**Kick-off: foldable camera quadcopter**

An online retailer wants a camera drone to sell under its own label to hobby users who carry one on walks and holidays. It expects 60,000 a year. Returned goods come back to our repair bench, so what breaks must be easy to exchange.

What it has to do:
- Fly for 21 minutes (0.35 h) on one charge of a removable 7.4 V pack, at an average draw of 44 W.
- Lift at least twice its own weight at full throttle. Ready to fly, it weighs no more than 350 g.
- Film and send live video to a phone. The pilot tilts the view from level to straight down in flight.
- Sense obstacles all round. The user can take the obstacle sensor off by hand.
- Show by its lights which end is the front.

What it has to fit:
- Folded, with the sensor on, it goes into the retailer's carry case, 190 x 130 x 105 mm inside. With the sensor off it is no more than 75 mm high, for a coat pocket.
- The pack charges from a USB lead.

What it has to stand:
- A knock of 10 N, for a moment, on any point that it lands on, upward or toward the body.
- 10 N at any rotor's mount, upward, or from a hand that pushes it on past fully open.
- 2,000 times unfolding and folding, without tools. In flight nothing may fold by itself.
- Dry weather only.
- The pack's case is of a UL 94 V-0 material.

Repair: the customer changes a broken propeller with one hand tool. The bench changes a broken landing leg without soldering.

Processes and suppliers are open. Please come back with a layout, the main sizes, and a verdict on each point above.

---

**What the flight time asks of the rotors**

I size for 300 g. The mass budget says 270 g, but the parts as they add up come nearer to 300 g. Each rotor then carries 0.3 x 9.81 / 4 = 0.74 N in hover.

The pack is two 2,200 mAh pouch cells in series: 7.4 x 2.2 = 16.3 Wh, or 22 minutes at 44 W. That leaves almost nothing spare, so the propellers have to be large. At 161 mm across, four of them need about 11.5 W of ideal power to hover. At 127 mm they need 14.5 W. After blade and motor losses that is at least 5 W more from the pack, and the flight shrinks to 20 minutes or less.

Full throttle is 8,600 rpm, where I estimate 1.65 N a rotor. That takes about 20 mN m. A 1504 outrunner wound for 1,900 rpm a volt gives 5.0 mN m per ampere, so 20 mN m at 4 A. Four motors draw 16 A; the cells give 22 A and the battery plug is rated at 20 A.

**Folding 161 mm propellers into a 130 mm case**

The motors stand 204 mm apart across and 181 mm fore and aft, so the arms must fold. A rigid propeller, even turned along its folded arm, would still reach 80 mm beyond the motor, and the drone would be some 250 mm long. So each rotor has two separate blades on pivots, 5.3 mm from its axis. Spinning throws them straight, and by hand they lie back along the arm.

The front arms fold aft and the rear arms forward, 120° each. Side by side they would need about 17 mm more on each side, some 135 mm before the blades are counted. I put them one above the other instead: the rear motors sit 23.6 mm lower, and their rotors pass 1.3 mm under the front shoulders and arms. The front legs sweep across the rear arms' place, so the rear arms fold first.

Each arm is cranked by 7.3 mm. Folded, its 24 mm pod then clears the fuselage side by about 2 mm at the front arms and 1.5 mm at the rear ones. A straight arm on the same hinge would run at least 5 mm into it.

**A hinge that stays open under thrust**

Each knuckle turns on a 5 mm post between two jaws of the shells. A wave spring presses it on a 12 mm nylon shim with 28 N. Full thrust tips it about the shim's far edge with 1.65 x 92.5 = 153 N mm, and the spring resists with 28 x 6 = 168 N mm. Moulding scatter can bring the spring down to 21 N, or 126 N mm. Such an arm can rock within its play at full throttle. A spring of more than 34 N, which the same scatter leaves above 153 N mm, must replace it.

Friction alone, about 0.05 N m, would hold the arm against a rotor's 0.02 N m, but it wouldn't find the open position. A leaf of stainless strip therefore drops into a notch at each end of the swing. The notches lie 2° beyond the stops, so the leaf keeps the arm pressed on them. I estimate its hold at 0.12 N m. A moulded ABS finger would creep under the constant preload.

A hand that pushes an open arm with 10 N at the motor loads the stop. At a rear arm this bears on the slanting flank with a lever of at most 7.3 mm, so with at least 10 x 86.2 / 7.3 = 118 N. The stops are therefore edges and webs of the shells.

**Standing on two legs and two feet**

The camera hangs under the nose, and the front arms are high. Two legs reach 41 mm down from the front pods, and two rubber feet sit under the rear of the hull. Each leg is moulded in one with the cover that closes its arm from below. Ribs run from the cover over the leg's side walls, to lead a knock to the screws and the pod's rim. The price is side walls up to 2.7 mm thick at the leg's top, where 1.2 mm is the rule; they may show sink marks.

**One turning sensor, one tilting camera**

Four fixed range finders would look four ways and leave gaps. One range finder on a small servo sweeps the full circle at up to 400°/s. Its lenses stand at 86 mm, above the front rotors, which end at about 66 mm. Starting a 10 g head within 0.05 s takes about 0.1 mN m, against the servo's 5 mN m. Its lead is coiled under the turntable, so it needs no slip ring. The turret plugs into a well in the back, on two snap tabs.

The brief asks only for tilt, so the camera has one axis. A second 2 g servo lies inside the camera housing, beside the lens. A 10 g camera with its weight 5 mm off the axis asks 0.5 mN m of the servo's 5. The cradle hangs on four silicone dampers. The leads leave through a hollow trunnion on the axis.

**The pack and the electronics above it**

The pack slides into the tail on two rails. Its keys steer it on to the plug and stop it from entering upside down; stops in the shell take the push. The case leaves 1.85 mm over the 18 mm of cells, for a tenth of swelling. Finger and thumb pinch a latch to free it. A bought board in the pack protects, balances and charges the cells by micro USB.

A deck roofs the bay and carries the main board on silicone grommets. Three 1 mm leads from each motor run through the arm and past the hinge to the board. I estimate that folding draws 9 to 12 mm from loops that have 15 mm to give.

**Making 60,000 a year**

At this volume all the plastic pieces are injection moulded. Shells, arms, covers, hinge plates, camera and turret bodies are ABS, with drafted walls mostly 1.2 mm thick. The diffuser and arm lenses are polycarbonate, the faces of camera and turret acrylic, the blades nylon with 30 % glass. The pack's case is V-0 PC-ABS, closed by ultrasonic welding. Only the cradle halves and the turret's head need a slide in the mould. Detent springs are formed from strip and blade screws are cold headed. Motors, servos, cells, camera, radio modules and connectors are bought.

**Building and opening it**

Arms are built complete and set on the lower shell's spigots, which hold them until the top shell's posts meet the spigots. Deck, main board, camera, belly cover and nose light follow. The top shell closes on six screws from below, four of them through the hinges. Turret, blades and pack come last.

A blade comes off with one 1.5 mm key. A front leg comes off with its cover. A cover in one piece would lie under the hinge's eye, and the top shell would have to come off and the arm be lifted from its spigot. The front covers therefore end 8 mm from the hinge's axis, and a small plate, glued to the arm, closes the knuckle from below. With the arm turned straight out, the cover's end stands 0.6 mm clear of the shoulder, and four screws from below free it. The motor leads stay soldered. The arm's lens lies loose on the cover and has to be put back with the new one.

**Verdicts**

- Carry case: met, 169 x 116 x 93 mm over grip, parked blades and turret, in 190 x 130 x 105 mm.
- Without the sensor: met, 68 of 75 mm.
- Mass: met on paper against 350 g, 270 g by budget and about 300 g by parts; to be weighed.
- 21 minutes at 44 W: to be tested. It uses 95 % of the charge, so there is no real reserve. The flight controller must therefore watch the pack's voltage and land the drone before it drops, which isn't specified yet; a discharge test has to show whether 21 minutes still fit, or need larger cells and a larger bay.
- Twice the weight: 6.6 / 2.94 = 2.2 by estimate; to be tested.
- Tilt: met, 90°. All-round sensing: 360° on the level, but one direction at a time, with at least 0.9 s a sweep and up to 1.8 s between looks near its ends. Whether that warns in time isn't shown; it has to be worked out from the sensor's reach and the flying speed.
- Sensor off by hand: about 6 N estimated; to be tested.
- Live video: a bought 5 GHz module; to be tested. Filming: open. The drone has no memory, so the retailer must say whether recording on the phone will do, or a card slot is needed.
- Lights: met, a blue band round the nose and a red lamp in each front arm.
- USB charging: met.
- 10 N on legs, feet, belly and rotor mounts: to be tested, with the joint between front cover and hinge plate. I estimate 35 MPa and 2.4 mm at a front leg, which is close to what ABS bears; if it cracks, the cover needs a tougher plastic. Upward at a motor, 10 N overcomes the wave spring, and the knuckle tips against the upper jaw. The stresses in jaws, posts and stops are still to be calculated before release.
- 2,000 folds: to be tested. The detent leaf works at about 1,040 MPa, above the 965 MPa at which full-hard 301 yields, so its strip must be of a harder temper. The leads bend at every fold.
- Staying open in flight: met by estimate, 0.12 against 0.02 N m.
- Dry weather: met. Vents and motors are open, and nothing is sealed.
- V-0 pack case: met by grade; to be confirmed at its 1 mm wall.
- Propeller change: met, with one key. A used screw would want fresh threadlocker, and without it a blade can fly off, so each spare blade must come with a new screw that carries a dry locking patch, which isn't in the parts list yet. Leg change without soldering: met, with four screws from below.

Three clearances are tight. The front blade tips pass an estimated 3.9 mm over the nose, and 2.8 mm when they droop in their pivots. The rear ones pass 3.0 and 1.9 mm over the hinge blocks. How far a hard landing bends the blades down needs a sum. On flat ground the belly stands only about 0.8 mm clear, so grass will touch it until the rear feet are made taller.

design.py (build123d, millimetres) builds the pieces and their assembly, and ends with product, the parts list, where each made piece names the folder of its shop programs. Its other words: bodies: what moves as one, the first standing still; joins: how the copies of a body hold; joints: a tree, each at 0 in the pose drawn; after: joints that move first; holds_by: the pair that keeps a setting, or hand, or load; flexible: thin and springy; cables: drawn only; order: each copy with the way it comes from, and how far; show: about six seconds of the product at work; comes_out: pulls right out; bends: pressed aside as the other moves; in_place: wound, tied or threaded where it sits; limbs: a latch, tab or flap that bends as part of its piece; yearly: how many are made in a year; spec: the ratings, loads, sizes and flows of such a product; drives: what moves each axis; tools: tool points with their payload; balances: it walks, flies, swims or balances. Part 1 of 3:

FILE: design.py
"""Folding camera quadcopter. x to the aircraft's left, y aft, z up; the front legs end at z = 0."""

import functools
import math

from build123d import *


# Mouldings
WALL = 1.2
RIB = 1.0
DRAFT = 1.0
LEAST_DRAFT = 0.6
SIDES = (1, -1)

# Thread-forming screws: pilot, clearance hole, well for the head, boss
SCREW_17 = dict(d=1.7, pilot=1.3, clear=1.9, well=3.7, boss=3.6)
SCREW_14 = dict(d=1.4, pilot=1.1, clear=1.6, well=3.1, boss=3.1)
WELL_DEPTH = 1.5
WELL_TOP = WELL_DEPTH + 1.3

# Fuselage. Outlines are the left half from nose to tail, as corners (x, y, radius)
TAIL = [(24.5, 32, 150), (23.6, 59.5, 11), (0, 64, 70)]
PLAN = [(0, -93, 42), (25, -87, 23), (30.6, -55, 80), (30.6, -27.5, 2), (24.5, -22.5, 6), *TAIL]
CROWN_Z, CROWN_Y, CROWN_ALONG, CROWN_ACROSS = 66.8, 20, 945, 110  # highest point and the two radii of the back
# The bevel round the back: x, y of its upper crease; x, y, z of a point lower on the slope
BEVEL = [(0, -82.5, 0, -92, 57.9), (9.5, -81.3, 12, -90.5, 57.9), (16, -77, 22, -84, 57.8), (18.6, -68, 28.5, -70, 57.7), (19, -50, 30.7, -51, 58.4),
         (19, -20, 30, -20, 59.3), (18.7, 15, 24.5, 15, 62), (18.4, 40, 24, 41, 62.2), (17, 50, 22, 53, 62.2), (11, 54.5, 14, 60.5, 62.4), (0, 55.8, 0, 63, 62.6)]
CREASE = 0.35  # the crown stands so much proud of the bevel
BELLY_Z, WAIST_Z = 14, 46
HULL_TOP = [(26, -60.5, 2), (28.6, -57.5, 2), (28.2, -42, 2), (22.8, -30, 2), (22.8, 7, 0.6), (24.7, 10.5, 1.5), (24.7, 32, 150), (23.8, 59.7, 11.2), (0, 64.2, 70)]
HULL_BOTTOM = [(19, -43, 1.6), (21.4, -41.5, 1.6), (21.2, -33, 2), (19.3, -28.7, 2), (19.3, 22, 0.6), (24.3, 24, 1.5), (24.3, 32, 150), (23.4, 59.3, 10.8), (0, 63.8, 70)]
NOSE_FLOOR_Z, NOSE_SEAM_Z, TAIL_SEAM_Z = 44, 52, 22
SEAM = [(-110, NOSE_SEAM_Z), (-21, NOSE_SEAM_Z), (-17, WAIST_Z), (12.5, WAIST_Z), (22.6, TAIL_SEAM_Z), (80, TAIL_SEAM_Z)]  # y, z where the shells meet
LIGHT_Z0, LIGHT_Z1, LIGHT_END_Y, LIGHT_R = 48, 55.4, -62.5, 2.8
SHOULDER = [(27, -53.5, 0), (36.6, -51.8, 3.5), (38.4, -44, 12), (37.4, -27.7, 3.5), (27, -27, 0)]
SHOULDER_Z = 58.4
SHOULDER_RECESS = [(31, -51.5, 0.6), (35.2, -50.5, 2.4), (36.6, -44, 10), (35.9, -29, 1.8), (31, -28.7, 0.6)]
CLEVIS = [(23.8, 26.5, 0), (37.8, 32, 2.5), (38.3, 50.6, 2.5), (23.8, 50.6, 0)]
CLEVIS_Z0, CLEVIS_Z1 = 19.3, 36.2
CLEVIS_RECESS = [(26.4, 30, 0.6), (35, 33.6, 0.8), (35.3, 48.2, 0.8), (26.4, 48.2, 0.6)]
CLEVIS_BEAD = 1  # where the block meets the shell
# The lower jaws are ribbed trays, given as at the rear left hinge: outline, depth, and the ribs' angles
JAW_TRAYS = {"front": ([(31, 29.9, 0.5), (36.4, 29.9, 1.5), (37.3, 44, 6), (36.2, 49.5, 1.5), (31, 49.5, 0.5)], 0.8, (-68, -38, 32)),
             "rear": ([(27, 30.2, 0.5), (36.8, 32.9, 1.4), (37.2, 49.6, 1.4), (31, 49.6, 0.5), (31, 41, 0), (27, 39, 0)], 1.4, (-92, -54, -16, 22, 56))}
JAW_HUB_D = 9.6
KEEL = [(10.5, -42.5, 2), (10.5, 12, 2)]
KEEL_Z = 6.6
FOOT_AT, FOOT_Z = (14.8, 29), 8.5

# Arms: x along the arm from its hinge, y toward the crank, z from the pod's underside
HINGE_X, HINGE_Y = 31, 41
SWEEP, FOLD = 30, 120
ARM_L, ARM_CRANK, ARM_W = 86.2, 7.3, 10.5
ARM_IN, ARM_OUT = ARM_CRANK - ARM_W / 2, ARM_CRANK + ARM_W / 2
KINK_X = 5.5
STEP_IN, STEP_OUT, STEP_RUN = 21.5, 14, 3.5  # the slanting step from root to beam
KNUCKLE_R, KNUCKLE_H, KNUCKLE_WALL = 7, 8.7, 1.6
ARMS = {"front": dict(z=41, root=5.3, under=3, top_in=16.8, top_out=15.2, seat=9.8), "rear": dict(z=19, root=3.3, under=0, top_in=15.4, top_out=14.2, seat=8.2)}  # seat: of the motor
POD_D, POD_H, COLLAR_D, COLLAR_H = 24, 11.4, 21, 13.8
SCOOP_FROM, SCOOP_TO, SCOOP_R = 18.4, 15, 4  # before the motor's axis, the beam's top sweeps down to the pod
LEG_TOP = [(7.5, -5.3, 1), (15.2, -5.6, 1.5), (16.4, 0, 12), (15.2, 5.6, 1.5), (7.5, 5.3, 1)]  # from the motor's axis
LEG_TIP = [(8.8, -4.2, 0.8), (12.2, -4.3, 0.8), (12.6, -1.6, 5), (12.2, 1.1, 0.8), (8.8, 1, 0.8)]
LEG_HOOD_H = 7.4
LENS_X, LENS_L, LENS_H = 44.5, 20.5, 3.8

# Motors and blades
BELL_D, BELL_TOP, MOTOR_H = 18, 2.5, 10.5
SHAFT_D, BEARING_D, BEARING_W, BEARING_Z, MAGNET_D = 2, 5, 2, (0, 5.8), (15.4, 17)  # two MR52 ball bearings
PIVOT_R, HUB_D, HUB_H = 5.3, 6.4, 5  # a folded rear rotor passes 1.3 under the front shoulder and arm
# Blade sections from the pivot outward: radius, leading edge, trailing edge, height of each, thickness, thickness of the edges.
# The deep root lies level with the blade's centre of mass, so that the pull of spinning doesn't bend it
BLADE = [(1.5, 2.3, -2.3, 2.5, 2, 2.7, 2.1), (5, 2.6, -2.4, 2.8, 1.7, 2.4, 1.6), (9, 4.3, -4, 3.7, 0.9, 1.9, 1), (14, 6.8, -6.6, 4.4, -0.1, 1.5, 0.7), (20, 7.6, -8.6, 4.6, -1.1, 1.3, 0.7),
         (28, 7.4, -9.4, 4.6, -1.2, 1.2, 0.7), (38, 6.8, -8.8, 4.4, -0.7, 1.2, 0.7), (49, 6, -7.2, 4.1, 0.2, 1.1, 0.7), (60, 5.1, -5.1, 3.6, 1.1, 1, 0.7), (68, 4.4, -3.3, 3.2, 1.6, 1, 0.7),
         (72.5, 3.9, -2.2, 3, 1.8, 1, 0.7), (75, 2.8, -1, 2.8, 2, 0.9, 0.7)]
BLADE_SWING = 137  # a blade swings so far from straight before it meets the other's hub
BLADE_FLOAT = 0.08  # under the screw's head: a front tip droops 1.1 of the 3.9 that it has over the nose
# Each corner: side, end, hand of rotation, the bell's angle, and each blade's lag from straight
CORNERS = {"front left": (1, "front", "CW", 66, (-5.5, -7.5)), "front right": (-1, "front", "CCW", 116, (-1.5, 7)),
           "rear left": (1, "rear", "CCW", 117, (-1, 1)), "rear right": (-1, "rear", "CW", 62, (-7, 4))}

# Camera: y and z from the tilt axis
TILT_Y, TILT_Z = -84, 26.6
CAMERA_W, CAMERA_R = 23, 10.3
FACE_W, FACE_H, FACE_Y, FACE_T = 21.4, 15, -14.5, 1
CAMERA_LENS_X = -5.7
CHEEK_IN, CHEEK_OUT, CHEEK_R = 11.8, 18.5, 9.2
CHEEK = [(-9.2, -9.2, 9.1), (4, -9.2, 6), (9, -6, 0), (12, -6, 0), (12, -8, 0), (16.7, -8, 1), (16.7, 5, 1), (10.5, 5.5, 2), (4, 9.2, 8), (-9.2, 9.2, 9.1)]
CAP_D, CAP_H = 8.6, 1.3

# Turret: x and y from the pan axis
PAN_Y = -28.5
TURRET = [(13.8, -24, 13.7), (13.8, 16, 5)]
COLLAR_Z, BAND_Z, TURRET_TOP_Z, TURRET_LEAN = 68, 69.8, 75, 3.5
NECK = [(8.4, -15, 8.3), (8.4, 12, 3)]
NECK_Z0, NECK_ROOF_Z, NECK_Z1 = 75.4, 77.7, 79
HEAD_W, HEAD_Y0, HEAD_Y1, HEAD_Z0, HEAD_Z1, HEAD_SEAM_Z = 20.6, -9, 13, 79.3, 92.6, 84.5
CLIP_Y, CLIP_W = -4.5, 12
BUTTON_Y, BUTTON_D, BUTTON_Z = -5.5, 8, 62.2  # it is pressed on the switch's plunger, with 0.4 free above its flange

# Hinges, given for the rear left one
POST_D, EYE_D, SLEEVE_D, SPIGOT_H, HINGE_SEAT = 5, 5.2, 7.6, 5.2, 0.65  # the lower shell's spigot keeps shim, arm and spring in place until the top shell's post meets it
SHIM_D, SHIM_T = 12, 0.25
WAVE = dict(outer=9.8, inner=8, fitted=2.25, pocket=2)
WIRE_SLOT, WIRE_SLOT_H = (90, 246), 3.3  # degrees round the knuckle: the leads cross it at 100 to 120 when it is open, and at 220 to 240 when it is folded
PILLAR_Y = 29.2
NOTCH_D, NOTCH_R, NOTCH_LEAD = 4.1, 8.2, 2  # the notches lie so many degrees beyond the stops, so that the spring presses the arm on them
DETENT_X, DETENT_L, DETENT_T, DETENT_H, DETENT_Z = 22, 22, 0.4, 3.8, 4.7
DETENT_BEND_R, DETENT_FLANK, DETENT_REST = 1.6, 50, 1  # the strip lies so far on each rest
DETENT_PRELOAD = 0.3

# Inside the arms
ROOT_SCREW_X, BEAM_SCREW_X, POD_SCREW = 11, 60, (3.6, 6.7)
MOTOR_SCREWS = [(5.5 * math.cos(math.radians(a)), 5.5 * math.sin(math.radians(a))) for a in (0, 120, 240)]  # 1504 base: three M2 on an 11 mm circle
POD_FLOOR, CUP_D, LEG_RIB_Y, LEG_RIB_Z = 1.6, 18.9, 3.6, 5.3
PLATE_X, PLATE_GAP = 7.8, 0.15  # the front covers end here, clear of the shoulders when the arm points straight out; a plate closes the knuckle
LEG_GUSSET_Y, LEG_GUSSET_END = 2.9, 13.5  # inner face and end, from the motor's axis
LAMP_L, LAMP_W, LAMP_Z, LAMP_LEADS, THIN_BOARD = 18, 7, 8.8, (7.4, 1.2), 0.8
BLADE_SCREW = dict(head=4, head_h=1.3, shoulder=2.7, shoulder_h=3.15, thread=2, thread_l=2.5)

# Inside the fuselage
RAIL_X, RAIL_Z = 11.3, 19.3
PACK = [(18, -29.5, 2), (18, 60.5, 1), (0, 63.9, 70)]
PACK_W, PACK_Y, PACK_WALL = 2 * PACK[0][0], PACK[0][1], 1
PACK_Z0, PACK_SEAM_Z, PACK_Z1, PACK_CAP_Y = RAIL_Z + 0.05, 39, 42.7, 57.5
BAY_X = PACK_W / 2 + 0.3
PACK_RAMP, PACK_RAMP_L, RUNNER_H = 1.2, 2, 0.15  # the lead-in at the pack's nose, and the runners that take up its headroom at the latch
KEY_H, KEY_PLAY = 1.2, 0.2  # two keys run between the rails: they lead the pack on to its plug, and won't enter upside down
KEY_X = RAIL_X - RIB / 2 - KEY_PLAY
LATCH_W, LATCH_ROOT_Y, LATCH_BARB_Y, LATCH_END_Y, LATCH_BARB, LATCH_BARB_W, LATCH_T = 16, 44, 60.7, 70.5, 1.2, 14, 1.5  # 5 N at its end free it
LATCH_LIFT, GRIP_Z, GRIP_LIP = 2.5, 31, 1.8  # finger and thumb pinch the latch toward the grip above it, and pull on the lips of both
CELL_W, CELL_L, CELL_T, CELL_Y, TAPE_T = 33, 70, 9, 20, 1.5  # 1.85 stays free above the cells, which swell by a tenth
DIRECTOR_H = dict(moulded=0.2, welded=0.05)  # the energy directors on the lid's 1 mm rim
PACK_BOARD_Z, CONTACT_Z, CONTACT_X, USB_X = 35, 38.3, 2.5, 11
DECK_Z, DECK_W, DECK_Y0, DECK_Y1 = 43, 40, -40, 56
DECK_SCREWS = [(15, -37), (21.2, 25.5)]
PLUG_Y, PLUG_SCREW_X = -32.3, 8
BOARD_W, BOARD_Y0, BOARD_Y1, BOARD_Z, BOARD_T = 39, -29, 50, 47.7, 1
BOARD_SCREWS, GROMMET_HOLE, GROMMET_D, GROMMET_LIP = [(16.3, -8.4), (16.3, 30)], 3.2, 4.8, 0.8  # the lips are squeezed from 1.0
EYELET_D, EYELET_T = 2, 0.2
MOTOR_PADS_X, MOTOR_PADS_Y = (6.7, 11.3, 15.9), {"front": -27, "rear": 48}
SUPPLY_PADS, LAMP_PADS = (2, -21.5), [(10.4, -9.8), (12.5, -9.8)]
HEADERS = {"Tilt": (16, -2, 3), "Nose": (16, 5, 2), "Receiver": (16, 14, 6), "Video": (-16, -1.5, 4), "Turret": (-16, 7.5, 4)}  # x, y and ways of the JST SH sockets
RELIEF_H = 2  # silicone round the motor leads' solder joints
HEADER_H = 6.3  # with its plug
AERIAL_PAD, AERIAL_X, AERIAL_Y, AERIAL_L = (-16, 22.5), 16.2, -60, 19
SWITCH_H, SWITCH_TRAVEL, PLUNGER_D, PLUNGER_GRIP = 13, 0.25, 3.5, 3
NOSE_SCREW = (22, -68)
NOSE_BOARD = [(6.5, -84.6, 0), (13.4, -82.2, 0), (18.2, -77.2, 0), (19.3, -72, 0), (19.3, -61, 0)]  # it lies level, and its LEDs look out all round the band
NOSE_BOARD_Z, NOSE_BOARD_SCREW, NOSE_PADS = 50.4, (5, -71), [(-1.2, -64), (1.2, -64)]
DAMPERS, DAMPER_NECK, SHELF_Z, SHELF_T = [(11, -77), (11, -63.5)], 2.8, 38.5, 1.3
BELLY_SCREWS = [(13, -27), (13, 4)]
FLOW_Y, VIDEO_SCREWS_Y, VIDEO_Z = -34, (-23, 5), 12
VIDEO_PLUG, VIDEO_COAX = (-5.2, 7.5), (5.6, 5)
GPS_Y, GPS_Z, GPS_SCREW_X = 30, 59.8, 11.5

# Inside the camera and the turret
SERVO_L, SERVO_W, SERVO_H, SERVO_COLLAR, SERVO_COLLAR_H, SPLINE_D, SPLINE_H = 14, 6.5, 10.5, 6, 2.5, 3, 3
SPLINE_TEETH, SPLINE_TOOTH, SPLINE_PLAY, TILT_SCREW_X, CAP_SPIGOT = 15, 0.2, 0.02, 15.8, 0.4
MODULE_W, MODULE_BACK, MODULE_H, GLUE_GAP = 8, 3, 5, 0.02  # the camera module's square body lies so far before the axis
TILT_SERVO_X, CAMERA_SCREW = -1.2, (4.5, 6)
TRUNNION_D, TRUNNION_BORE, TRUNNION_X = 6.4, 4.2, 14.8
BEAM_Y, CRADLE_SCREWS, CRADLE_GRIP = 10.7, [(14, -4.2), (13.8, 8.6)], 4
WELL_Z, TRAY_Z, TRAY_T = 60, 61.35, 1.1
TRAY_SCREW, TRAY_POST_Z, SOCKET_Y, SOCKET_PITCH = (7, 7), 65, 11, 2
CLIP_TAB_W, CLIP_X, CLIP_T, CLIP_CATCH_Z, CLIP_BARB, CLIP_PLAY = 8, 14.9, 1, 59.9, 0.6, 0.2
CLIP_RAMP = CLIP_BARB / math.tan(math.radians(30))  # the barb's back slopes at 30 degrees to the pull: about 6 N on the grips take the 15 g turret off
CLIP_CREST_Z = CLIP_CATCH_Z - CLIP_RAMP * (1 - CLIP_PLAY / CLIP_BARB)
HEAD_SCREW, TABLE_Z, LOOP_R = (5, 8.8), 80.2, 5.6
LENSES, LENS_Z = [(3.9, 9), (-5.7, 4.4)], 86  # x and diameter of the receiver and the emitter
RANGE_BOARD_Y = -2.6
EAR_X, EAR_Y, EAR_Z = 12.2, 2, 87.8


def both(half):
    """A left half outline and its mirror image."""
    return [*half, *((-x, y, r) for x, y, r in reversed(half) if x)]


def oblong(x0, x1, y0, y1, r=0):
    return [(x0, y0, r), (x1, y0, r), (x1, y1, r), (x0, y1, r)]


def lean(height, angle=DRAFT):
    """What a drafted wall gives over its height."""
    return abs(height) * math.tan(math.radians(angle))


def outline(corners, z=0, inset=0):
    """The closed line through corners (x, y, radius), anticlockwise, at height z and drawn in by inset."""
    points, arcs = [Vector(x, y, z) for x, y, _ in corners], []
    for k, (*_, r) in enumerate(corners):
        a, b = (points[k] - points[k - 1]).normalized(), (points[(k + 1) % len(points)] - points[k]).normalized()
        turn = math.atan2(a.cross(b).Z, a.dot(b))
        tip = points[k] + Vector(0, 0, 1).cross(a + b) * (inset / (1 + a.dot(b)))
        r = r and max(r - math.copysign(1, turn) * inset, 0.3)
        run = r * math.tan(abs(turn) / 2)
        arcs.append((tip - a * run, tip + (b - a).normalized() * (r / math.cos(turn / 2) - r), tip + b * run) if r else (tip,))
    edges = []
    for k, (before, arc) in enumerate(zip(arcs[-1:] + arcs, arcs)):
        assert (arc[0] - before[-1]).dot(points[k] - points[k - 1]) > 0, f"no room for the radius at {corners[k]}"
        edges += [Edge.make_line(before[-1], arc[0]), *([Edge.make_three_point_arc(*arc)] if len(arc) > 1 else [])]
    return Wire(edges)


def stack(corners, *levels, on=Plane.XY):
    """A solid of that outline through levels (height, inset): drafted walls, steps and bevels."""
    return Solid.make_loft([on * outline(corners, z, inset) for z, inset in levels], ruled=True)


def block(corners, z0, z1, draft=0.0, on=Plane.XY):
    """A prism that has that outline at z0 and narrows toward z1."""
    return stack(corners, (z0, 0), (z1, lean(z1 - z0, draft)), on=on) if draft else Solid.extrude(Face(on * outline(corners, z0)), on.z_dir * (z1 - z0))


def turned(x, y, *steps, on=Plane.XY):
    """A round solid about an upright axis through steps (diameter, height)."""
    profile = Wire.make_polygon([(0, 0, steps[0][1]), *((d / 2, 0, z) for d, z in steps), (0, 0, steps[-1][1])])
    return on * Pos(x, y) * Solid.revolve(Face(profile), 360, Axis.Z)


def peg(x, y, d, root, tip, draft=LEAST_DRAFT, on=Plane.XY):
    """A boss or core pin, d across at its tip and drafted toward its root."""
    return turned(x, y, (d + 2 * lean(tip - root, draft), root), (d, tip), on=on)


def pair(solid):
    return [solid, solid.mirror(Plane.YZ)]


def pilot(x, y, mouth, end, screw, on=Plane.XY):
    """A drafted hole for a thread-forming screw, with its lead-in."""
    taper = lean(end - mouth, LEAST_DRAFT)
    return turned(x, y, (screw["d"], mouth), (screw["pilot"] + taper, mouth + math.copysign(0.3, end - mouth)), (screw["pilot"] - taper, end), on=on)


def screw_boss(x, y, root, tip, screw, depth, d=None):
    add(peg(x, y, d or screw["boss"], root, tip))
    add(pilot(x, y, tip, tip + math.copysign(depth, root - tip), screw), mode=Mode.SUBTRACT)


def screw_well(x, y, mouth, seat, through, screw, on=Plane.XY):
    """Cuts a well for a screw's head, from its mouth to its seat, and the clearance hole beyond."""
    add(turned(x, y, (screw["well"] + 2 * lean(seat - mouth, LEAST_DRAFT), mouth), (screw["well"], seat), (screw["clear"], seat), (screw["clear"], through), on=on), mode=Mode.SUBTRACT)


FRONT_VIEW = Plane(origin=(0, 0, 0), x_dir=(1, 0, 0), z_dir=(0, -1, 0))  # outlines in x and z; heights run forward
ON_PAN = Plane.XY.shift_origin((0, PAN_Y, 0))


# ---------------------------------------------------------------- outer bodies

def crown_z(x, y):
    return CROWN_Z - (y - CROWN_Y) ** 2 / (2 * CROWN_ALONG) - x ** 2 / (2 * CROWN_ACROSS)


@functools.cache
def top_body(wall=0):
    """The top shell's outside, or with wall its inside: upright sides, the bevel and the crowned back."""
    drop = wall * 1.1

    def ring(along, z=None, rise=0):
        left = [Vector(xi + (xo - xi) * along, yi + (yo - yi) * along, z or (crown_z(xi, yi) - CREASE) * (1 - along) + zo * along - drop + rise) for xi, yi, xo, yo, zo in BEVEL]
        steps = [0]
        for a, b in zip(BEVEL, BEVEL[1:]):
            steps.append(steps[-1] + math.dist(a[:2], b[:2]))
        half = Edge.make_spline(left, [Vector(1, 0, 0), Vector(-1, 0, 0)], parameters=steps, scale=False)
        return Wire([half, half.mirror(Plane.YZ)])

    with BuildPart() as back:
        with BuildSketch(Plane.XZ.offset(-CROWN_Y)):
            with Locations((0, CROWN_Z - CROWN_ACROSS)):
                Circle(CROWN_ACROSS - drop)
            with Locations((0, 40)):
                Rectangle(90, 70, mode=Mode.INTERSECT)
        revolve(axis=Axis((0, CROWN_Y, CROWN_Z - CROWN_ALONG), (1, 0, 0)), revolution_arc=12)
    with BuildPart() as body:
        add(stack(both(PLAN), (18, wall - lean(NOSE_SEAM_Z - 18, LEAST_DRAFT)), (70, wall + lean(70 - NOSE_SEAM_Z, LEAST_DRAFT))))
        add(back.part.rotate(Axis((0, CROWN_Y, CROWN_Z - CROWN_ALONG), (1, 0, 0)), -4), mode=Mode.INTERSECT)
        crease = [ring(-0.35), ring(-0.35, 75)] if wall else [ring(0.02), ring(-0.06, rise=1.2), ring(-0.06, 75)]
        add(Solid.make_loft([ring(1.5, 12), ring(1.5), *crease], ruled=True), mode=Mode.INTERSECT)
    return body.part


@functools.cache
def lower_body(wall=0):
    """The lower shell's outside, or with wall its inside: the hull with its chin and waist, and the nose's tray."""
    side = wall * 1.1
    hull = [outline(both(HULL_BOTTOM), BELLY_Z + wall, side)] if wall else [outline(both(HULL_BOTTOM), BELLY_Z, 0.8), outline(both(HULL_BOTTOM), BELLY_Z + 0.8)]
    nose = [(NOSE_FLOOR_Z + wall + 0.2, wall + lean(6.6)), (NOSE_SEAM_Z + 1, wall)] if wall else [(NOSE_FLOOR_Z, 1.2), (NOSE_FLOOR_Z + 1.2, lean(6.8)), (NOSE_SEAM_Z, 0)]
    with BuildPart() as body:
        add(stack(both(PLAN), *nose))
        add(block(oblong(-40, 40, 11.5 + wall, 80), 40, 60), mode=Mode.SUBTRACT)
        add(Solid.make_loft([*hull, outline(both(HULL_TOP), WAIST_Z + 0.4 * bool(wall), side)], ruled=True))
    return body.part


def under_seam():
    return block([(SEAM[0][0], -10, 0), (SEAM[-1][0], -10, 0), *((y, z, 0) for y, z in reversed(SEAM))], -60, 60, on=Plane.YZ)


def light_window(gap=0):
    return block(oblong(-100, LIGHT_END_Y - gap, LIGHT_Z0 + gap, LIGHT_Z1 - gap, LIGHT_R - gap), -40, 40, on=Plane.YZ)


def root_z(end):
    """Where the knuckle's underside lies in the aircraft."""
    return ARMS[end]["z"] + ARMS[end]["root"]


def arm_plan():
    """The beam and its cranked root, which runs out tangent to the knuckle."""
    touch = math.atan2(ARM_OUT, KINK_X) + math.acos(KNUCKLE_R / math.hypot(KINK_X, ARM_OUT))
    flank = (KNUCKLE_R - 0.05) * math.cos(touch), (KNUCKLE_R - 0.05) * math.sin(touch)
    return [(-3, ARM_IN, 0), (ARM_L, ARM_IN, 0), (ARM_L, ARM_OUT, 0), (KINK_X, ARM_OUT, 1.5), (*flank, 0)]


def across_arm(profile):
    """A solid through the arm's width whose side profile(x of the step, share of the way from inner to outer face) slants with the step."""
    shares = [(y - ARM_IN) / ARM_W for y in (-20, 33)]
    return Solid.make_loft([Wire.make_polygon([(x, ARM_IN + s * ARM_W, z) for x, z in profile(STEP_IN + (STEP_OUT - STEP_IN) * s, s)]) for s in shares], ruled=True)


def scoop(wall):
    """What the hollow sweep takes from the beam's top before the pod."""
    floor = POD_H - 0.2
    corners = [(ARM_L - SCOOP_TO, floor, SCOOP_R), (ARM_L + 20, floor, 0), (ARM_L + 20, floor + 10, 0), (ARM_L + SCOOP_TO - 2 * SCOOP_FROM, floor + 10, 0)]
    return Solid.extrude(Face(FRONT_VIEW * outline(corners, -20, -wall)), (0, -40, 0))


def under_arm(end, rise=0):
    """All that lies under the arm's stepped underside, or under a face so much higher."""
    a, shift = ARMS[end], 0.3 * rise
    to_pod = [(ARM_L - 13.5 + shift, a["under"] + rise), (ARM_L - 11 + shift, rise)] if a["under"] else []
    return across_arm(lambda step, s: [(-30, -60), (130, -60), (130, rise), *reversed(to_pod), (step + STEP_RUN + shift, a["under"] + rise), (step + shift, a["root"] + rise), (-30, a["root"] + rise)])


@functools.cache
def arm_body(end, wall=0):
    """An arm's outside, or with wall its inside."""
    a, shift = ARMS[end], 0.45 * wall
    root_top = a["root"] + KNUCKLE_H

    def profile(step, s):
        top = a["top_in"] + (a["top_out"] - a["top_in"]) * s - wall
        return [(-12, -2), (ARM_L + 1, -2), (ARM_L + 1, top), (step + STEP_RUN + shift, top), (step + shift, root_top - wall), (-12, root_top - wall)]

    knuckle, pod_roof = 2 * (KNUCKLE_R - KNUCKLE_WALL * wall / WALL), a["seat"] - POD_FLOOR * wall / WALL
    with BuildPart() as arm:
        add(stack(arm_plan(), (-1, wall - lean(a["root"] + 1, LEAST_DRAFT)), (20, wall + lean(20 - a["root"], LEAST_DRAFT))))
        add(peg(0, 0, knuckle - 2 * lean(20 - a["root"], LEAST_DRAFT), -1, 20))
        add(across_arm(profile), mode=Mode.INTERSECT)
        add(scoop(wall), mode=Mode.SUBTRACT)
        if wall:
            add(peg(ARM_L, ARM_CRANK, POD_D - 2 * wall - 0.1, -1, pod_roof, DRAFT))
            add(block(oblong(ARM_L - COLLAR_D / 2 - 0.2, ARM_L + 2, -6, 20), pod_roof, 20), mode=Mode.SUBTRACT)
        else:
            for y, top, way in ((ARM_IN, a["top_in"], 1), (ARM_OUT, a["top_out"], -1)):  # broken edges along the beam
                add(Solid.extrude(Face(Wire.make_polygon([(STEP_OUT, y - 0.1 * way, top - 0.8), (STEP_OUT, y + 1.7 * way, top + 0.8), (STEP_OUT, y - 0.1 * way, top + 0.8)])), (ARM_L - SCOOP_TO - STEP_OUT, 0, 0)), mode=Mode.SUBTRACT)
            add(turned(ARM_L, ARM_CRANK, (POD_D + 0.2, -1), (POD_D - 0.2, POD_H - 0.4), (POD_D - 1, POD_H), (COLLAR_D + 0.2, POD_H), (COLLAR_D, COLLAR_H - 0.3), (COLLAR_D - 0.6, COLLAR_H)))
        if end == "front":  # the hood over the leg
            with BuildPart(mode=Mode.PRIVATE) as hood:
                add(stack(LEG_TOP, (-1, wall), (LEG_HOOD_H, wall + lean(LEG_HOOD_H, 2))))
                add(block([(11.5, LEG_HOOD_H - wall * 1.4, 0), (19, 0.3 - wall * 1.4, 0), (19, 9, 0), (5, 9, 0), (5, LEG_HOOD_H - wall * 1.4, 0)], -8, 8, on=FRONT_VIEW), mode=Mode.SUBTRACT)
            add(hood.part.moved(Location((ARM_L, ARM_CRANK, 0))))
    return arm.part


def leg_body():
    return Pos(ARM_L, ARM_CRANK) * Solid.make_loft([outline(LEG_TIP, -ARMS["front"]["z"]), outline(LEG_TOP, 0)], ruled=True)


def blade_section(r, lead, trail, z_lead, z_trail, thick, blunt):
    """An aerofoil with a flat face, a cambered back and blunt edges."""
    front, back, edge = Vector(r, lead, z_lead), Vector(r, trail, z_trail), Vector(0, 0, blunt / 2)
    crest = (front + back) / 2 + Vector(0, 0, thick - blunt / 2)
    return Wire([Edge.make_three_point_arc(front + edge, crest, back + edge), Edge.make_line(back + edge, back - edge), Edge.make_line(back - edge, front - edge), Edge.make_line(front - edge, front + edge)])


@functools.cache
def camera_body(wall=0):
    """The camera's barrel and snout, or with wall their inside; drafted both ways from the seam through the axis."""
    half, r = CAMERA_W / 2 - wall, CAMERA_R - wall
    with BuildPart() as body:
        with BuildSketch(Plane.YZ):
            Circle(r)
            Polygon((FACE_Y + wall * 1.6, -FACE_H / 2 + wall * 0.9), (-0.22 * r, -0.975 * r), (-0.22 * r, 0.975 * r), (FACE_Y + wall * 1.6, FACE_H / 2 - wall * 0.9), align=None)
        extrude(amount=CAMERA_W, both=True)
        sections = [(-CAMERA_R - 1, half - 0.2, CAMERA_R + 1), (0, half, CAMERA_R + 1.5), (9, half - 0.15, r + 0.3), (0.1 - FACE_Y, FACE_W / 2 - wall, FACE_H / 2 - wall + 0.2)]
        add(Solid.make_loft([FRONT_VIEW * outline(oblong(-w, w, -h, h, 2.4 - wall), ahead) for ahead, w, h in sections], ruled=True), mode=Mode.INTERSECT)
    return body.part


def cheek_body(wall=0):
    """The left cheek of the cradle, or with wall its inside."""
    if wall:
        return stack(CHEEK, (-1, wall - 0.1), (CHEEK_OUT - wall, wall + 0.5), on=Plane.YZ)
    return stack(CHEEK, (0, -0.15), (15.3, 0.05), (15.7, 0.35), (CHEEK_OUT - 0.3, 0.45), (CHEEK_OUT, 0.75), on=Plane.YZ)


def turret_body(wall=0):
    return stack(both(TURRET), (COLLAR_Z - bool(wall), wall), (BAND_Z - 0.3 * wall, wall + 0.1), (TURRET_TOP_Z - wall, TURRET_LEAN + 0.55 * wall))


@functools.cache
def head_body(wall=0):
    corners = oblong(-HEAD_W / 2, HEAD_W / 2, HEAD_Y0 + 0.2 * (not wall), HEAD_Y1, 1.2 + 0.5 * bool(wall))
    with BuildPart() as head:
        if wall:
            add(stack(corners, (HEAD_Z0 - 1, wall), (HEAD_Z1 - wall, wall + lean(14))))
        else:
            add(stack(corners, (HEAD_Z0, lean(HEAD_SEAM_Z - HEAD_Z0)), (HEAD_SEAM_Z, 0), (HEAD_Z1 + 1, lean(HEAD_Z1 - HEAD_SEAM_Z))))
        add(block(oblong(wall - HEAD_W / 2 - 0.1, HEAD_W / 2 - wall + 0.1, 60, HEAD_Z1 - wall, 2.6 - wall), -20, 20, on=FRONT_VIEW), mode=Mode.INTERSECT)
    return head.part


def arm_place(corner):
    side, end = CORNERS[corner][:2]
    aft = 1 if end == "rear" else -1
    return Location((side * HINGE_X, aft * HINGE_Y, ARMS[end]["z"]), (0, 0, aft * SWEEP if side > 0 else 180 - aft * SWEEP))


def crank(corner):
    """1 for the arms that are cranked to their own left, -1 for their mirror images."""
    side, end = CORNERS[corner][:2]
    return side if end == "rear" else -side


def motor_place(corner):
    return arm_place(corner) * Location((ARM_L, crank(corner) * ARM_CRANK, ARMS[CORNERS[corner][1]]["seat"]))


def bell_place(corner):
    return Location(motor_place(corner).position, (0, 0, CORNERS[corner][3]))


def blade_place(corner, k):
    return bell_place(corner) * Rot(0, 0, 180 * k) * Location((PIVOT_R, 0, MOTOR_H), (0, 0, CORNERS[corner][4][k]))


# ---------------------------------------------------------------- fuselage

def from_hinge(x, y):
    """A point of the open rear left arm, in the aircraft."""
    return tuple(Vector(x, y).rotate(Axis.Z, SWEEP) + Vector(HINGE_X, HINGE_Y))[:2]


def flank_x(y):
    """Where the open arm's cranked flank lies at that y: the shells stop it there."""
    (x0, y0), (x1, y1) = (from_hinge(*corner[:2]) for corner in arm_plan()[-2:])
    return x0 + (x1 - x0) * (y - y0) / (y1 - y0) - 0.03


def at_hinges(solid, end):
    """A feature drawn at the rear left hinge, at both hinges of that end."""
    return pair(solid if end == "rear" else solid.mirror(Plane.XZ))


def jaw_z(end):
    """Top of the lower jaw, underside of the upper one."""
    return root_z(end) - SHIM_T, root_z(end) + KNUCKLE_H + WAVE["fitted"] - WAVE["pocket"]


def front_pockets():
    """The room in which the front arms swing; its forward edge is their open stop."""
    kink, far = from_hinge(KINK_X, ARM_OUT + 0.1), from_hinge(24, ARM_OUT + 0.1)
    return at_hinges(block([(24, PILLAR_Y, 0), (far[0], PILLAR_Y, 0), (*far, 0), (*kink, 0), (24, 43, 0)], *jaw_z("front")), "front")


def rear_pockets():
    return at_hinges(block([(20, PILLAR_Y, 0), (30, PILLAR_Y, 0), (30, 47, 0), (23.7, 47, 0), (23.7, 50.5, 0), (20, 50.5, 0)], 10, jaw_z("rear")[1]), "rear")


def bay_mouth():
    return stack(oblong(-BAY_X, BAY_X, 50, 75), (RAIL_Z, -lean(DECK_Z - RAIL_Z, LEAST_DRAFT)), (DECK_Z, 0))


def key_notches():
    return pair(block(oblong(KEY_X - RIB - 0.6, KEY_X + KEY_PLAY, 58.5, 70), RAIL_Z - KEY_H - 0.5, RAIL_Z + 1))


def turret_well(inset=WALL):
    return stack(both(TURRET), (WELL_Z + inset, inset + lean(9)), (COLLAR_Z + 1, inset), on=ON_PAN)


def clip_slots():
    return pair(stack(oblong(11.8, CLIP_X + CLIP_PLAY, CLIP_Y - CLIP_TAB_W / 2 - 0.3, CLIP_Y + CLIP_TAB_W / 2 + 0.3), (CLIP_CATCH_Z, 0), (COLLAR_Z + 1, -lean(9, LEAST_DRAFT)), on=ON_PAN))


def make_top_shell():
    front_jaw, rear_jaw = jaw_z("front")[1], jaw_z("rear")[1]
    catch = oblong(10, CLIP_X + 1.5, CLIP_Y - CLIP_W / 2, CLIP_Y + CLIP_W / 2, 0.8)
    with BuildPart() as shell:
        add(top_body())
        add(stack(both(TURRET), (62.2, -0.7), (COLLAR_Z, -0.3), on=ON_PAN))  # collar
        add(pair(stack(catch, (62, -0.15), (COLLAR_Z - 0.4, -0.05), on=ON_PAN)))
        add(top_body(WALL), mode=Mode.SUBTRACT)
        add(turned(0, BUTTON_Y, (BUTTON_D + 2.3, 63.6), (BUTTON_D + 2.4, 65.7), (BUTTON_D + 2.3, 66.9)))  # the power button's guide
        add(turned(0, BUTTON_Y, (BUTTON_D + 1.1, 63.6), (BUTTON_D + 0.45, 64), (BUTTON_D + 0.35, 68)), mode=Mode.SUBTRACT)
        add([under_seam(), light_window(), bay_mouth(), *front_pockets(), *rear_pockets()], mode=Mode.SUBTRACT)
        # Shoulders and rear hinge blocks
        add(pair(stack(SHOULDER, (front_jaw, 0), (SHOULDER_Z - 0.5, lean(3)), (SHOULDER_Z, 0.55))))
        add(pair(block(oblong(26.7, 29.6, -53.6, -26.9), 61, front_jaw, LEAST_DRAFT) & top_body(WALL / 2)))
        add(pair(block(SHOULDER_RECESS, SHOULDER_Z - 0.4, SHOULDER_Z + 1)), mode=Mode.SUBTRACT)
        add(pair(stack(CLEVIS, (rear_jaw, 0), (CLEVIS_Z1 - 2.2, lean(3)), (CLEVIS_Z1, 2)) - top_body(WALL / 2)))
        add(pair(block(CLEVIS_RECESS, CLEVIS_Z1 - 0.4, CLEVIS_Z1 + 1)), mode=Mode.SUBTRACT)
        add(pair(block([(26, 30, 0.5), (34, 33.2, 0.5), (34, 34.8, 0.5), (26, 34.8, 0.5)], rear_jaw, CLEVIS_Z1 - 1.8, DRAFT)), mode=Mode.SUBTRACT)  # cored out
        add(pair(peg(HINGE_X, HINGE_Y, WAVE["inner"] - 0.3, rear_jaw, CLEVIS_Z1 - 1.8) - peg(HINGE_X, HINGE_Y, POST_D, CLEVIS_Z1, rear_jaw)), mode=Mode.SUBTRACT)
        bead = oblong(CLEVIS[0][0], PLAN[4][0] + CLEVIS_BEAD, CLEVIS[0][1] - CLEVIS_BEAD / 2, CLEVIS[-1][1])
        add(pair(stack(bead, (rear_jaw, 0), (CLEVIS_Z1 + CLEVIS_BEAD - 0.5, lean(6)), (CLEVIS_Z1 + CLEVIS_BEAD, 0.5))))
        # Over the front knuckles: the wave spring's seat, and a rib that keeps the detent spring down
        seat = peg(HINGE_X, -HINGE_Y, WAVE["outer"] + 0.4, 62, front_jaw) + block(oblong(DETENT_X, HINGE_X, -HINGE_Y - RIB / 2, RIB / 2 - HINGE_Y), front_jaw, 62, -LEAST_DRAFT)
        add(pair(seat & top_body(WALL / 2)))
        add(pair(block([(24, 26.6, 0), (27.8, 28.1, 0), (27.8, PILLAR_Y, 0), (24, PILLAR_Y, 0)], rear_jaw, jaw_z("rear")[0], LEAST_DRAFT)))
        add(pair(block([(23.75, 47, 0), (flank_x(47) + 0.1, 47, 0), (flank_x(50.5) + 0.1, 50.5, 0), (23.75, 50.5, 0)], rear_jaw, jaw_z("rear")[0], LEAST_DRAFT)))  # open stop
        for side in SIDES:
            for end, y in (("front", -HINGE_Y), ("rear", HINGE_Y)):  # hinge posts
                tip, root = jaw_z(end)[0] + SPIGOT_H, jaw_z(end)[1]
                add(turned(side * HINGE_X, y, (POST_D, root), (POST_D - 0.1, tip + 0.4), (POST_D - 0.9, tip)))
                add(pilot(side * HINGE_X, y, tip, tip + 4.8, SCREW_17), mode=Mode.SUBTRACT)
            add(peg(side * NOSE_SCREW[0], NOSE_SCREW[1], SCREW_17["boss"] + 0.3, 62, 58) & top_body(WALL / 2))
            screw_boss(side * NOSE_SCREW[0], NOSE_SCREW[1], 58, NOSE_FLOOR_Z + WELL_TOP, SCREW_17, 5.6)
            screw_boss(side * GPS_SCREW_X, GPS_Y, crown_z(GPS_SCREW_X, GPS_Y) - 0.7, GPS_Z, SCREW_14, 4.2)
        # The turret's well, with a catch on each side
        add(stack(both(TURRET), (WELL_Z, lean(7)), (COLLAR_Z - 1, 0), on=ON_PAN))
        add(pair(block(catch, 63.4, CLIP_CATCH_Z, DRAFT, on=ON_PAN)))
        add([turret_well(), *clip_slots(), block(oblong(-4.4, 4.4, SOCKET_Y - 1.4, SOCKET_Y + 1.4), WELL_Z - 1, WELL_Z + 2, on=ON_PAN)], mode=Mode.SUBTRACT)
    return shell.part


def chin_vents():
    """The cable way in the middle of the chin, and an air inlet on each side."""
    return [block(oblong(-4, 4, -54, -49.5, 0.8), 20, 43), *pair(block(oblong(8, 17, -51.5, -46, 0.8), 16, 40))]


def jaw_tray(end):
    """The pockets between a lower jaw's rim, hub and ribs."""
    corners, depth, angles = JAW_TRAYS[end]
    jaw = jaw_z(end)[0]
    ribs = [Location((HINGE_X, HINGE_Y, 0), (0, 0, angle)) * block(oblong(0, 16, -0.4, 0.4), jaw - 2, jaw + 1) for angle in angles]
    return block(corners, jaw, jaw - depth) - [peg(HINGE_X, HINGE_Y, JAW_HUB_D, jaw - 2, jaw + 1, 0), *ribs]


def detent_rest(end, way):
    """A post with a shelf, a back and an end wall for one end of the detent spring, on a web to the hull."""
    shelf, tip, back = root_z(end) + DETENT_Z, HINGE_Y + way * DETENT_L / 2, DETENT_X - DETENT_T / 2
    span, room = sorted((tip - way * DETENT_REST, tip + way * 1.2)), sorted((tip - way * 3, tip + way * 0.18))
    inner, outer, web_z = (20.75, 24, shelf - 0.1) if end == "front" else (19.2, DETENT_X + 0.15, TAIL_SEAM_Z - 0.3)
    post = block(oblong(inner, outer, *span), shelf + DETENT_H, BELLY_Z, -LEAST_DRAFT) - block(oblong(back, 30, *room), shelf, shelf + DETENT_H + 1)
    reach = [flank_x(y) - 0.08 if end == "front" and way > 0 else 25.5 for y in (span[0] + 0.2, span[0] + 1.6)]  # the forward web is the front arm's open stop
    web = block([(DETENT_X, span[0] + 0.2, 0), (reach[0], span[0] + 0.2, 0), (reach[1], span[0] + 1.6, 0), (DETENT_X, span[0] + 1.6, 0)], web_z, BELLY_Z, -LEAST_DRAFT)
    return post + web


def make_lower_shell():
    floor, nose_floor, core = BELLY_Z + WALL / 2, NOSE_FLOOR_Z + WALL / 2, lower_body(WALL / 2)
    with BuildPart() as shell:
        add(lower_body())
        add(pair(peg(*FOOT_AT, 6, BELLY_Z + 0.5, FOOT_Z, 5)))
        add(lower_body(WALL), mode=Mode.SUBTRACT)
        add(under_seam(), mode=Mode.INTERSECT)
        add(pair(stack(SHOULDER, (NOSE_FLOOR_Z, 0.6), (NOSE_FLOOR_Z + 0.6, 0), (jaw_z("front")[0], 0))))
        add(pair(stack(CLEVIS, (CLEVIS_Z0, 0.7), (CLEVIS_Z0 + 0.7, 0), (jaw_z("rear")[0], 0)) - core))
        add([light_window(), bay_mouth(), *front_pockets(), *chin_vents(), *pair(peg(*FOOT_AT, 3.8, BELLY_Z + 2, FOOT_Z + WALL, 4))], mode=Mode.SUBTRACT)
        add(block(oblong(-9, 9, -39.5, 10.5, 1.5), BELLY_Z - 1, BELLY_Z + 2), mode=Mode.SUBTRACT)  # hatch
        # Hinge seats: stops, spigots and the detent springs' rests
        add(at_hinges(block(oblong(29.4, HINGE_X + ARM_IN, 27.8, PILLAR_Y), jaw_z("front")[0], NOSE_SEAM_Z, LEAST_DRAFT), "front"))  # folded stop
        inside = core + block(oblong(-30, 30, -56, -26), NOSE_FLOOR_Z + 1, 60) + block(oblong(-23, 23, 26, 56), TAIL_SEAM_Z, 40)
        for end, aft in (("front", -1), ("rear", 1)):
            jaw = jaw_z(end)[0]
            add([tray for pocket in jaw_tray(end).solids() for tray in at_hinges(pocket, end)], mode=Mode.SUBTRACT)
            add([rest & inside for way in SIDES for rest in at_hinges(detent_rest(end, way), end)])
            for side in SIDES:
                add(turned(side * HINGE_X, aft * HINGE_Y, (POST_D, jaw), (POST_D - 0.1, jaw + SPIGOT_H - 0.4), (POST_D - 0.9, jaw + SPIGOT_H)))
                screw_well(side * HINGE_X, aft * HINGE_Y, jaw - 3, jaw - HINGE_SEAT, jaw + SPIGOT_H, SCREW_17)
        # Battery bay: notches for the pack's keys, rails, the stops that keep the pack's push off the plug, and side guides
        add(key_notches(), mode=Mode.SUBTRACT)
        add(pair(block(oblong(RAIL_X - RIB / 2, RAIL_X + RIB / 2, PACK_Y - 1, 58), RAIL_Z, floor, -LEAST_DRAFT)))
        add(pair(block(oblong(RAIL_X - WALL / 2, RAIL_X + WALL / 2, PACK_Y - 4, PACK_Y), RAIL_Z + 3, floor, -LEAST_DRAFT)))
        add(pair(block(oblong(BAY_X + 0.3, BAY_X + 0.3 + RIB, 23.5, 54.5), DECK_Z, floor, -LEAST_DRAFT)))
        for side in SIDES:
            for x, y in DECK_SCREWS:
                screw_boss(side * x, y, floor, DECK_Z, SCREW_17, 5.6)
            for x, y in BELLY_SCREWS:
                add(peg(side * x, y, SCREW_17["boss"], floor, RAIL_Z - 0.2))
                add(pilot(side * x, y, BELLY_Z, BELLY_Z + 4.3, SCREW_17), mode=Mode.SUBTRACT)
            add(peg(side * NOSE_SCREW[0], NOSE_SCREW[1], 5.8, nose_floor, NOSE_FLOOR_Z + WELL_TOP))
            screw_well(side * NOSE_SCREW[0], NOSE_SCREW[1], NOSE_FLOOR_Z - 1, NOSE_FLOOR_Z + WELL_DEPTH, NOSE_FLOOR_Z + 4, SCREW_17)
            add([peg(side * x, y, DAMPER_NECK + 0.1, NOSE_FLOOR_Z - 1, NOSE_FLOOR_Z + 2, 0) for x, y in DAMPERS], mode=Mode.SUBTRACT)
            screw_boss(side * NOSE_BOARD_SCREW[0], NOSE_BOARD_SCREW[1], nose_floor, NOSE_BOARD_Z, SCREW_14, 4.2)
        # Ribs that locate the top shell
        for y in (-13, 3):
            add(pair(block(oblong(22, 23.2, y, y + 3), nose_floor, WAIST_Z + 1.5)))
    return shell.part

def make_deck():
    top = DECK_Z + WALL
    with BuildPart() as deck:  # roof of the battery bay
        with BuildSketch(Plane.XY.offset(DECK_Z)):
            with Locations((0, (DECK_Y0 + DECK_Y1) / 2)):
                RectangleRounded(DECK_W, DECK_Y1 - DECK_Y0, 3)
            with Locations((0, DECK_SCREWS[1][1])):
                RectangleRounded(2 * DECK_SCREWS[1][0] + 3.9, 6, 1)
            with Locations((0, 15)), GridLocations(11, 14, 2, 5):
                SlotOverall(10, 7, rotation=90, mode=Mode.SUBTRACT)
            with Locations((0, PLUG_Y)):
                RectangleRounded(8.6, 3.6, 1, mode=Mode.SUBTRACT)
            with Locations([(side * x, y) for side in SIDES for x, y in DECK_SCREWS]):
                Circle(SCREW_17["clear"] / 2, mode=Mode.SUBTRACT)
        extrude(amount=WALL)
        for side in SIDES:
            for x, y in BOARD_SCREWS:
                screw_boss(side * x, y, top, BOARD_Z - GROMMET_LIP, SCREW_14, 4.2, 4.4)
            add(peg(side * PLUG_SCREW_X, PLUG_Y, SCREW_17["boss"], top, DECK_Z + 4.2))
            add(peg(side * PLUG_SCREW_X, PLUG_Y, SCREW_17["pilot"] - 0.04, DECK_Z + 4.2, DECK_Z), mode=Mode.SUBTRACT)
        add(pair(block(oblong(12, 12 + RIB, -28, DECK_Y1 - 4), top, top + 1.2)))  # stiffening ribs
    return deck.part


def keel_body(wall=0):
    return stack(both(KEEL), (KEEL_Z + wall, 2.2 + wall * 0.75), (BELLY_Z + bool(wall), wall * 0.8))


def make_belly_cover():
    floor = KEEL_Z + WALL
    with BuildPart() as cover:
        add(keel_body())
        with BuildSketch(Plane.XY.offset(BELLY_Z - WALL)):  # ears
            for x, y in BELLY_SCREWS:
                with Locations((0, y)):
                    SlotCenterToCenter(2 * x, 5.6)
                    with GridLocations(2 * x, 0, 2, 1):
                        Circle(SCREW_17["clear"] / 2, mode=Mode.SUBTRACT)
        extrude(amount=WALL)
        add(keel_body(WALL), mode=Mode.SUBTRACT)
        add(block(oblong(-5.2, 5.2, FLOW_Y - 5.2, FLOW_Y + 5.2, 1), floor - 0.2, floor + 1.5))  # the flow camera's seat
        add(block(oblong(-4.1, 4.1, FLOW_Y - 4.1, FLOW_Y + 4.1), floor, floor + 2), mode=Mode.SUBTRACT)
        with BuildSketch(Plane.XY.offset(KEEL_Z)):  # lens hole and vent slots
            with Locations((0, FLOW_Y)):
                Circle(2.6)
            with Locations((0, sum(VIDEO_SCREWS_Y) / 2)), GridLocations(3.2, 11.5, 4, 2):
                SlotOverall(9.5, 1.5, rotation=90)
        extrude(amount=WALL, mode=Mode.SUBTRACT)
        for y in VIDEO_SCREWS_Y:
            screw_boss(0, y, floor - 0.2, VIDEO_Z, SCREW_14, 4)
    return cover.part


def nose_band(z0, z1, outer, inner):
    """A band that follows the nose between two insets, drafted both ways from the seam."""
    below, above = lean(NOSE_SEAM_Z - z0), lean(z1 - NOSE_SEAM_Z)
    return (stack(both(PLAN), (z0, outer + below), (NOSE_SEAM_Z, outer), (z1, outer + above))
            - stack(both(PLAN), (z0 - 1, inner - below), (NOSE_SEAM_Z, inner), (z1 + 1, inner - above)))


def make_nose_diffuser():
    with BuildPart() as diffuser:
        add(nose_band(LIGHT_Z0, LIGHT_Z1, 0, 1.8) & light_window(0.15))
        add(nose_band(LIGHT_Z0 - 1, LIGHT_Z1 + 0.8, WALL + 0.12, 2.6) & block(oblong(-100, LIGHT_END_Y + 0.8, 40, 64, 0), -40, 40, on=Plane.YZ))  # flange behind the shells
    return diffuser.part


def make_power_button():
    with BuildPart() as button:
        add(turned(0, 0, (BUTTON_D + 1.8, BUTTON_Z), (BUTTON_D + 1.8, BUTTON_Z + 1), (BUTTON_D, BUTTON_Z + 1), (BUTTON_D - 0.1, 66.9), (BUTTON_D - 0.9, 67.3)))
        plunger_top = BOARD_Z + BOARD_T + SWITCH_H
        mouth = plunger_top - PLUNGER_GRIP
        add(peg(0, 0, PLUNGER_D + 2.2, BUTTON_Z, mouth))  # stem
        add(turned(0, 0, (PLUNGER_D + 0.5, mouth), (PLUNGER_D - 0.06, mouth + 0.4), (PLUNGER_D - 0.06, plunger_top), (2.7, plunger_top), (2.6, 66.1)), mode=Mode.SUBTRACT)
    return button.part


def detent_flank():
    """The straight length of each flank of the detent spring's nose, and half the nose's width."""
    r, flank = DETENT_BEND_R + DETENT_T / 2, math.radians(DETENT_FLANK)
    rise = HINGE_X - NOTCH_R + NOTCH_D / 2 + DETENT_PRELOAD - DETENT_X - DETENT_T / 2
    straight = (rise - 2 * r * (1 - math.cos(flank))) / math.sin(flank)
    return straight, 2 * r * math.sin(flank) + straight * math.cos(flank)


def make_detent_spring():
    """A strip along x that lies on both ends."""
    r, (straight, half) = DETENT_BEND_R + DETENT_T / 2, detent_flank()
    with BuildPart() as spring:
        with BuildSketch(Plane.XZ):
            with BuildLine():
                leg = Line((-DETENT_L / 2, 0), (-half, 0))
                for turn in (DETENT_FLANK, -2 * DETENT_FLANK, DETENT_FLANK):
                    bend = JernArc(leg @ 1, leg % 1, r, turn)
                    last = abs((bend % 1).Y) < 0.01
                    leg = Line(bend @ 1, bend @ 1 + (bend % 1) * (DETENT_L / 2 - half if last else straight))
            trace(line_width=DETENT_T)
        extrude(amount=DETENT_H / 2, both=True)
    return spring.part


# ---------------------------------------------------------------- battery

def pack_body(z0, z1, inset=0):
    """The case's outline, widest at z0, with the ramps at its nose."""
    slope, middle = PACK_RAMP / PACK_RAMP_L, (PACK_Z0 + PACK_Z1) / 2
    half = (PACK_Z1 - PACK_Z0) / 2 - PACK_RAMP - inset * math.hypot(1, slope)
    ramps = [(PACK_Y + along, middle + way * (half + slope * min(along, 12)), 0) for way, run in ((-1, (-5, 12, 110)), (1, (110, 12, -5))) for along in run]
    return stack(both(PACK), (z0, inset), (z1, inset + lean(z1 - z0, LEAST_DRAFT))) & block(ramps, -25, 25, on=Plane.YZ)


def pack_ports():
    return [block(oblong(-5.2, 5.2, PACK_BOARD_Z + 0.9, CONTACT_Z + 2.5), -PACK_Y - 2, -PACK_Y + 3, on=FRONT_VIEW),
            block(oblong(USB_X - 4, USB_X + 4, PACK_BOARD_Z + 0.9, PACK_SEAM_Z), -PACK_Y - 2, -PACK_Y + 3, on=FRONT_VIEW)]


def tray_tail():
    """Where the lid's end cap takes the place of the tray's walls."""
    return block(oblong(-20, 20, PACK_CAP_Y - 0.25, LATCH_END_Y + 4), PACK_Z0 + PACK_WALL, PACK_Z1, -LEAST_DRAFT)


def make_battery_tray():
    floor = PACK_Z0 + PACK_WALL
    with BuildPart() as tray:
        add(pack_body(PACK_SEAM_Z, PACK_Z0))
        add([pack_body(PACK_SEAM_Z + 1, floor, PACK_WALL), tray_tail(), *pack_ports()], mode=Mode.SUBTRACT)
        add(pair(block(oblong(14, PACK_W / 2 - 0.7, PACK_Y + 6.5, PACK_Y + 6.5 + RIB), PACK_BOARD_Z, floor - 0.2, -LEAST_DRAFT)))  # carry the board
        add(pair(block(oblong(6, 6 + RIB, PACK_Y + 0.7, PACK_Y + 3), PACK_BOARD_Z, floor - 0.2, -LEAST_DRAFT)))
        keys = [(KEY_X - RIB, PACK_Y + 3, 0), (KEY_X - 0.4, PACK_Y + 3, 0), (KEY_X, PACK_Y + 7, 0), (KEY_X, 61.5, 0), (KEY_X - RIB, 61.5, 0)]
        add(pair(block(keys, PACK_Z0, PACK_Z0 - KEY_H)))
        # The latch: a tongue of the thickened floor, with a barb that catches inside the sill and a lip for the finger
        add(block(oblong(0.7 - PACK_W / 2, PACK_W / 2 - 0.7, LATCH_ROOT_Y - 3.5, LATCH_ROOT_Y + 6), floor - 0.2, PACK_Z0 + LATCH_T))
        add(pair(block(oblong(LATCH_W / 2, LATCH_W / 2 + 1.1, LATCH_ROOT_Y, 70, 0.5), PACK_Z0 - 1, floor + 1)), mode=Mode.SUBTRACT)
        add(block(oblong(-LATCH_W / 2, LATCH_W / 2, LATCH_ROOT_Y - 3, LATCH_END_Y, 1.2), PACK_Z0, PACK_Z0 + LATCH_T))
        with BuildSketch(Plane.YZ):
            Polygon((LATCH_BARB_Y - 3.6, PACK_Z0), (LATCH_BARB_Y - 0.6, PACK_Z0 - LATCH_BARB), (LATCH_BARB_Y, PACK_Z0 - LATCH_BARB), (LATCH_BARB_Y, PACK_Z0), align=None)
        extrude(amount=LATCH_BARB_W / 2, both=True)
        add(block(oblong(-LATCH_BARB_W / 2 + 0.2, LATCH_BARB_W / 2 - 0.2, LATCH_END_Y - 1.4, LATCH_END_Y, 0.5), PACK_Z0, PACK_Z0 - GRIP_LIP, DRAFT))
    return tray.part


def latch_notch():
    return block(oblong(-LATCH_W / 2 - 0.4, LATCH_W / 2 + 0.4, 55, LATCH_END_Y + 15), PACK_Z0, PACK_Z0 + LATCH_T + LATCH_LIFT)


def grip_body(wall=0):
    """The hollow grip on the lid's end cap, whose rim stops the latch; with wall its inside."""
    rim, half = PACK_Z0 + LATCH_T + LATCH_LIFT, LATCH_W / 2 + 0.3 - wall
    return block(oblong(-half, half, 63 if wall else 61.5, LATCH_END_Y - wall, 0.5 if wall else 1.2), rim, GRIP_Z - wall, DRAFT)


def energy_directors(height):
    """The 90 degree ridges on the lid's rim, which the ultrasonic weld melts into the tray's."""
    x = PACK_W / 2 - 0.6
    return pair(block([(x - height, PACK_SEAM_Z, 0), (x, PACK_SEAM_Z - height, 0), (x + height, PACK_SEAM_Z, 0)], -PACK_Y - 2.5, 1 - PACK_CAP_Y, on=FRONT_VIEW))


def lid_underside():
    return block(oblong(-25, 25, -40, PACK_CAP_Y), PACK_SEAM_Z, 10, -LEAST_DRAFT) & block(oblong(-25, 25, -40, 70), 10, PACK_SEAM_Z)


def make_battery_lid():
    floor, ceiling = PACK_Z0 + PACK_WALL, PACK_Z1 - PACK_WALL
    with BuildPart() as lid:
        add(pack_body(floor, PACK_Z1))
        add([grip_body(), block(oblong(1.2 - LATCH_W / 2, LATCH_W / 2 - 1.2, LATCH_END_Y - 1.6, LATCH_END_Y - 0.2, 0.5), GRIP_Z, GRIP_Z + GRIP_LIP, DRAFT)])
        add([pack_body(floor - 1, ceiling, PACK_WALL), grip_body(WALL), lid_underside(), latch_notch(), pack_ports()[0]], mode=Mode.SUBTRACT)
        add(pair(block([(36, PACK_Z1, 0), (60.5, PACK_Z1, 0), (60.5, PACK_Z1 + RUNNER_H, 0), (44, PACK_Z1 + RUNNER_H, 0)], 12, 13.5, on=Plane.YZ)))
        for y in (PACK_Y + 9.5, PACK_CAP_Y - 2):  # tongues that locate the tray's walls
            add(pair(block(oblong(PACK_W / 2 - 2.1, PACK_W / 2 - 1.1, y, y + 1.4), ceiling + 0.2, PACK_BOARD_Z + 1.05, LEAST_DRAFT)))
        wall_y = CELL_Y - CELL_L / 2 - 1.55  # parts the board from the cells, with a gap for each tab
        add([block(oblong(x0, x1, wall_y, wall_y + 1.15), ceiling + 0.2, PACK_BOARD_Z - 2, LEAST_DRAFT) for x0, x1 in ((-15.7, -10), (-8, 8), (10, 15.7))])
        add(energy_directors(DIRECTOR_H["welded"]))
    return lid.part


# ---------------------------------------------------------------- arms

def arm_screws(end):
    """x, y, the underside's height and the height of the wall above, for each cover screw."""
    a = ARMS[end]
    return [(ROOT_SCREW_X, ARM_CRANK, a["root"], a["root"] + KNUCKLE_H), (BEAM_SCREW_X, ARM_CRANK, a["under"], (a["top_in"] + a["top_out"]) / 2),
            *((ARM_L + POD_SCREW[0], ARM_CRANK + side * POD_SCREW[1], 0, a["seat"]) for side in SIDES)]


def wire_slot(end):
    rim = [(KNUCKLE_R + 2) * Vector(1, 0).rotate(Axis.Z, WIRE_SLOT[0] + (WIRE_SLOT[1] - WIRE_SLOT[0]) * k / 3) for k in range(4)]
    return block([(0, 0, 0), *((p.X, p.Y, 0) for p in rim)], ARMS[end]["root"], ARMS[end]["root"] + WALL + WIRE_SLOT_H, LEAST_DRAFT)
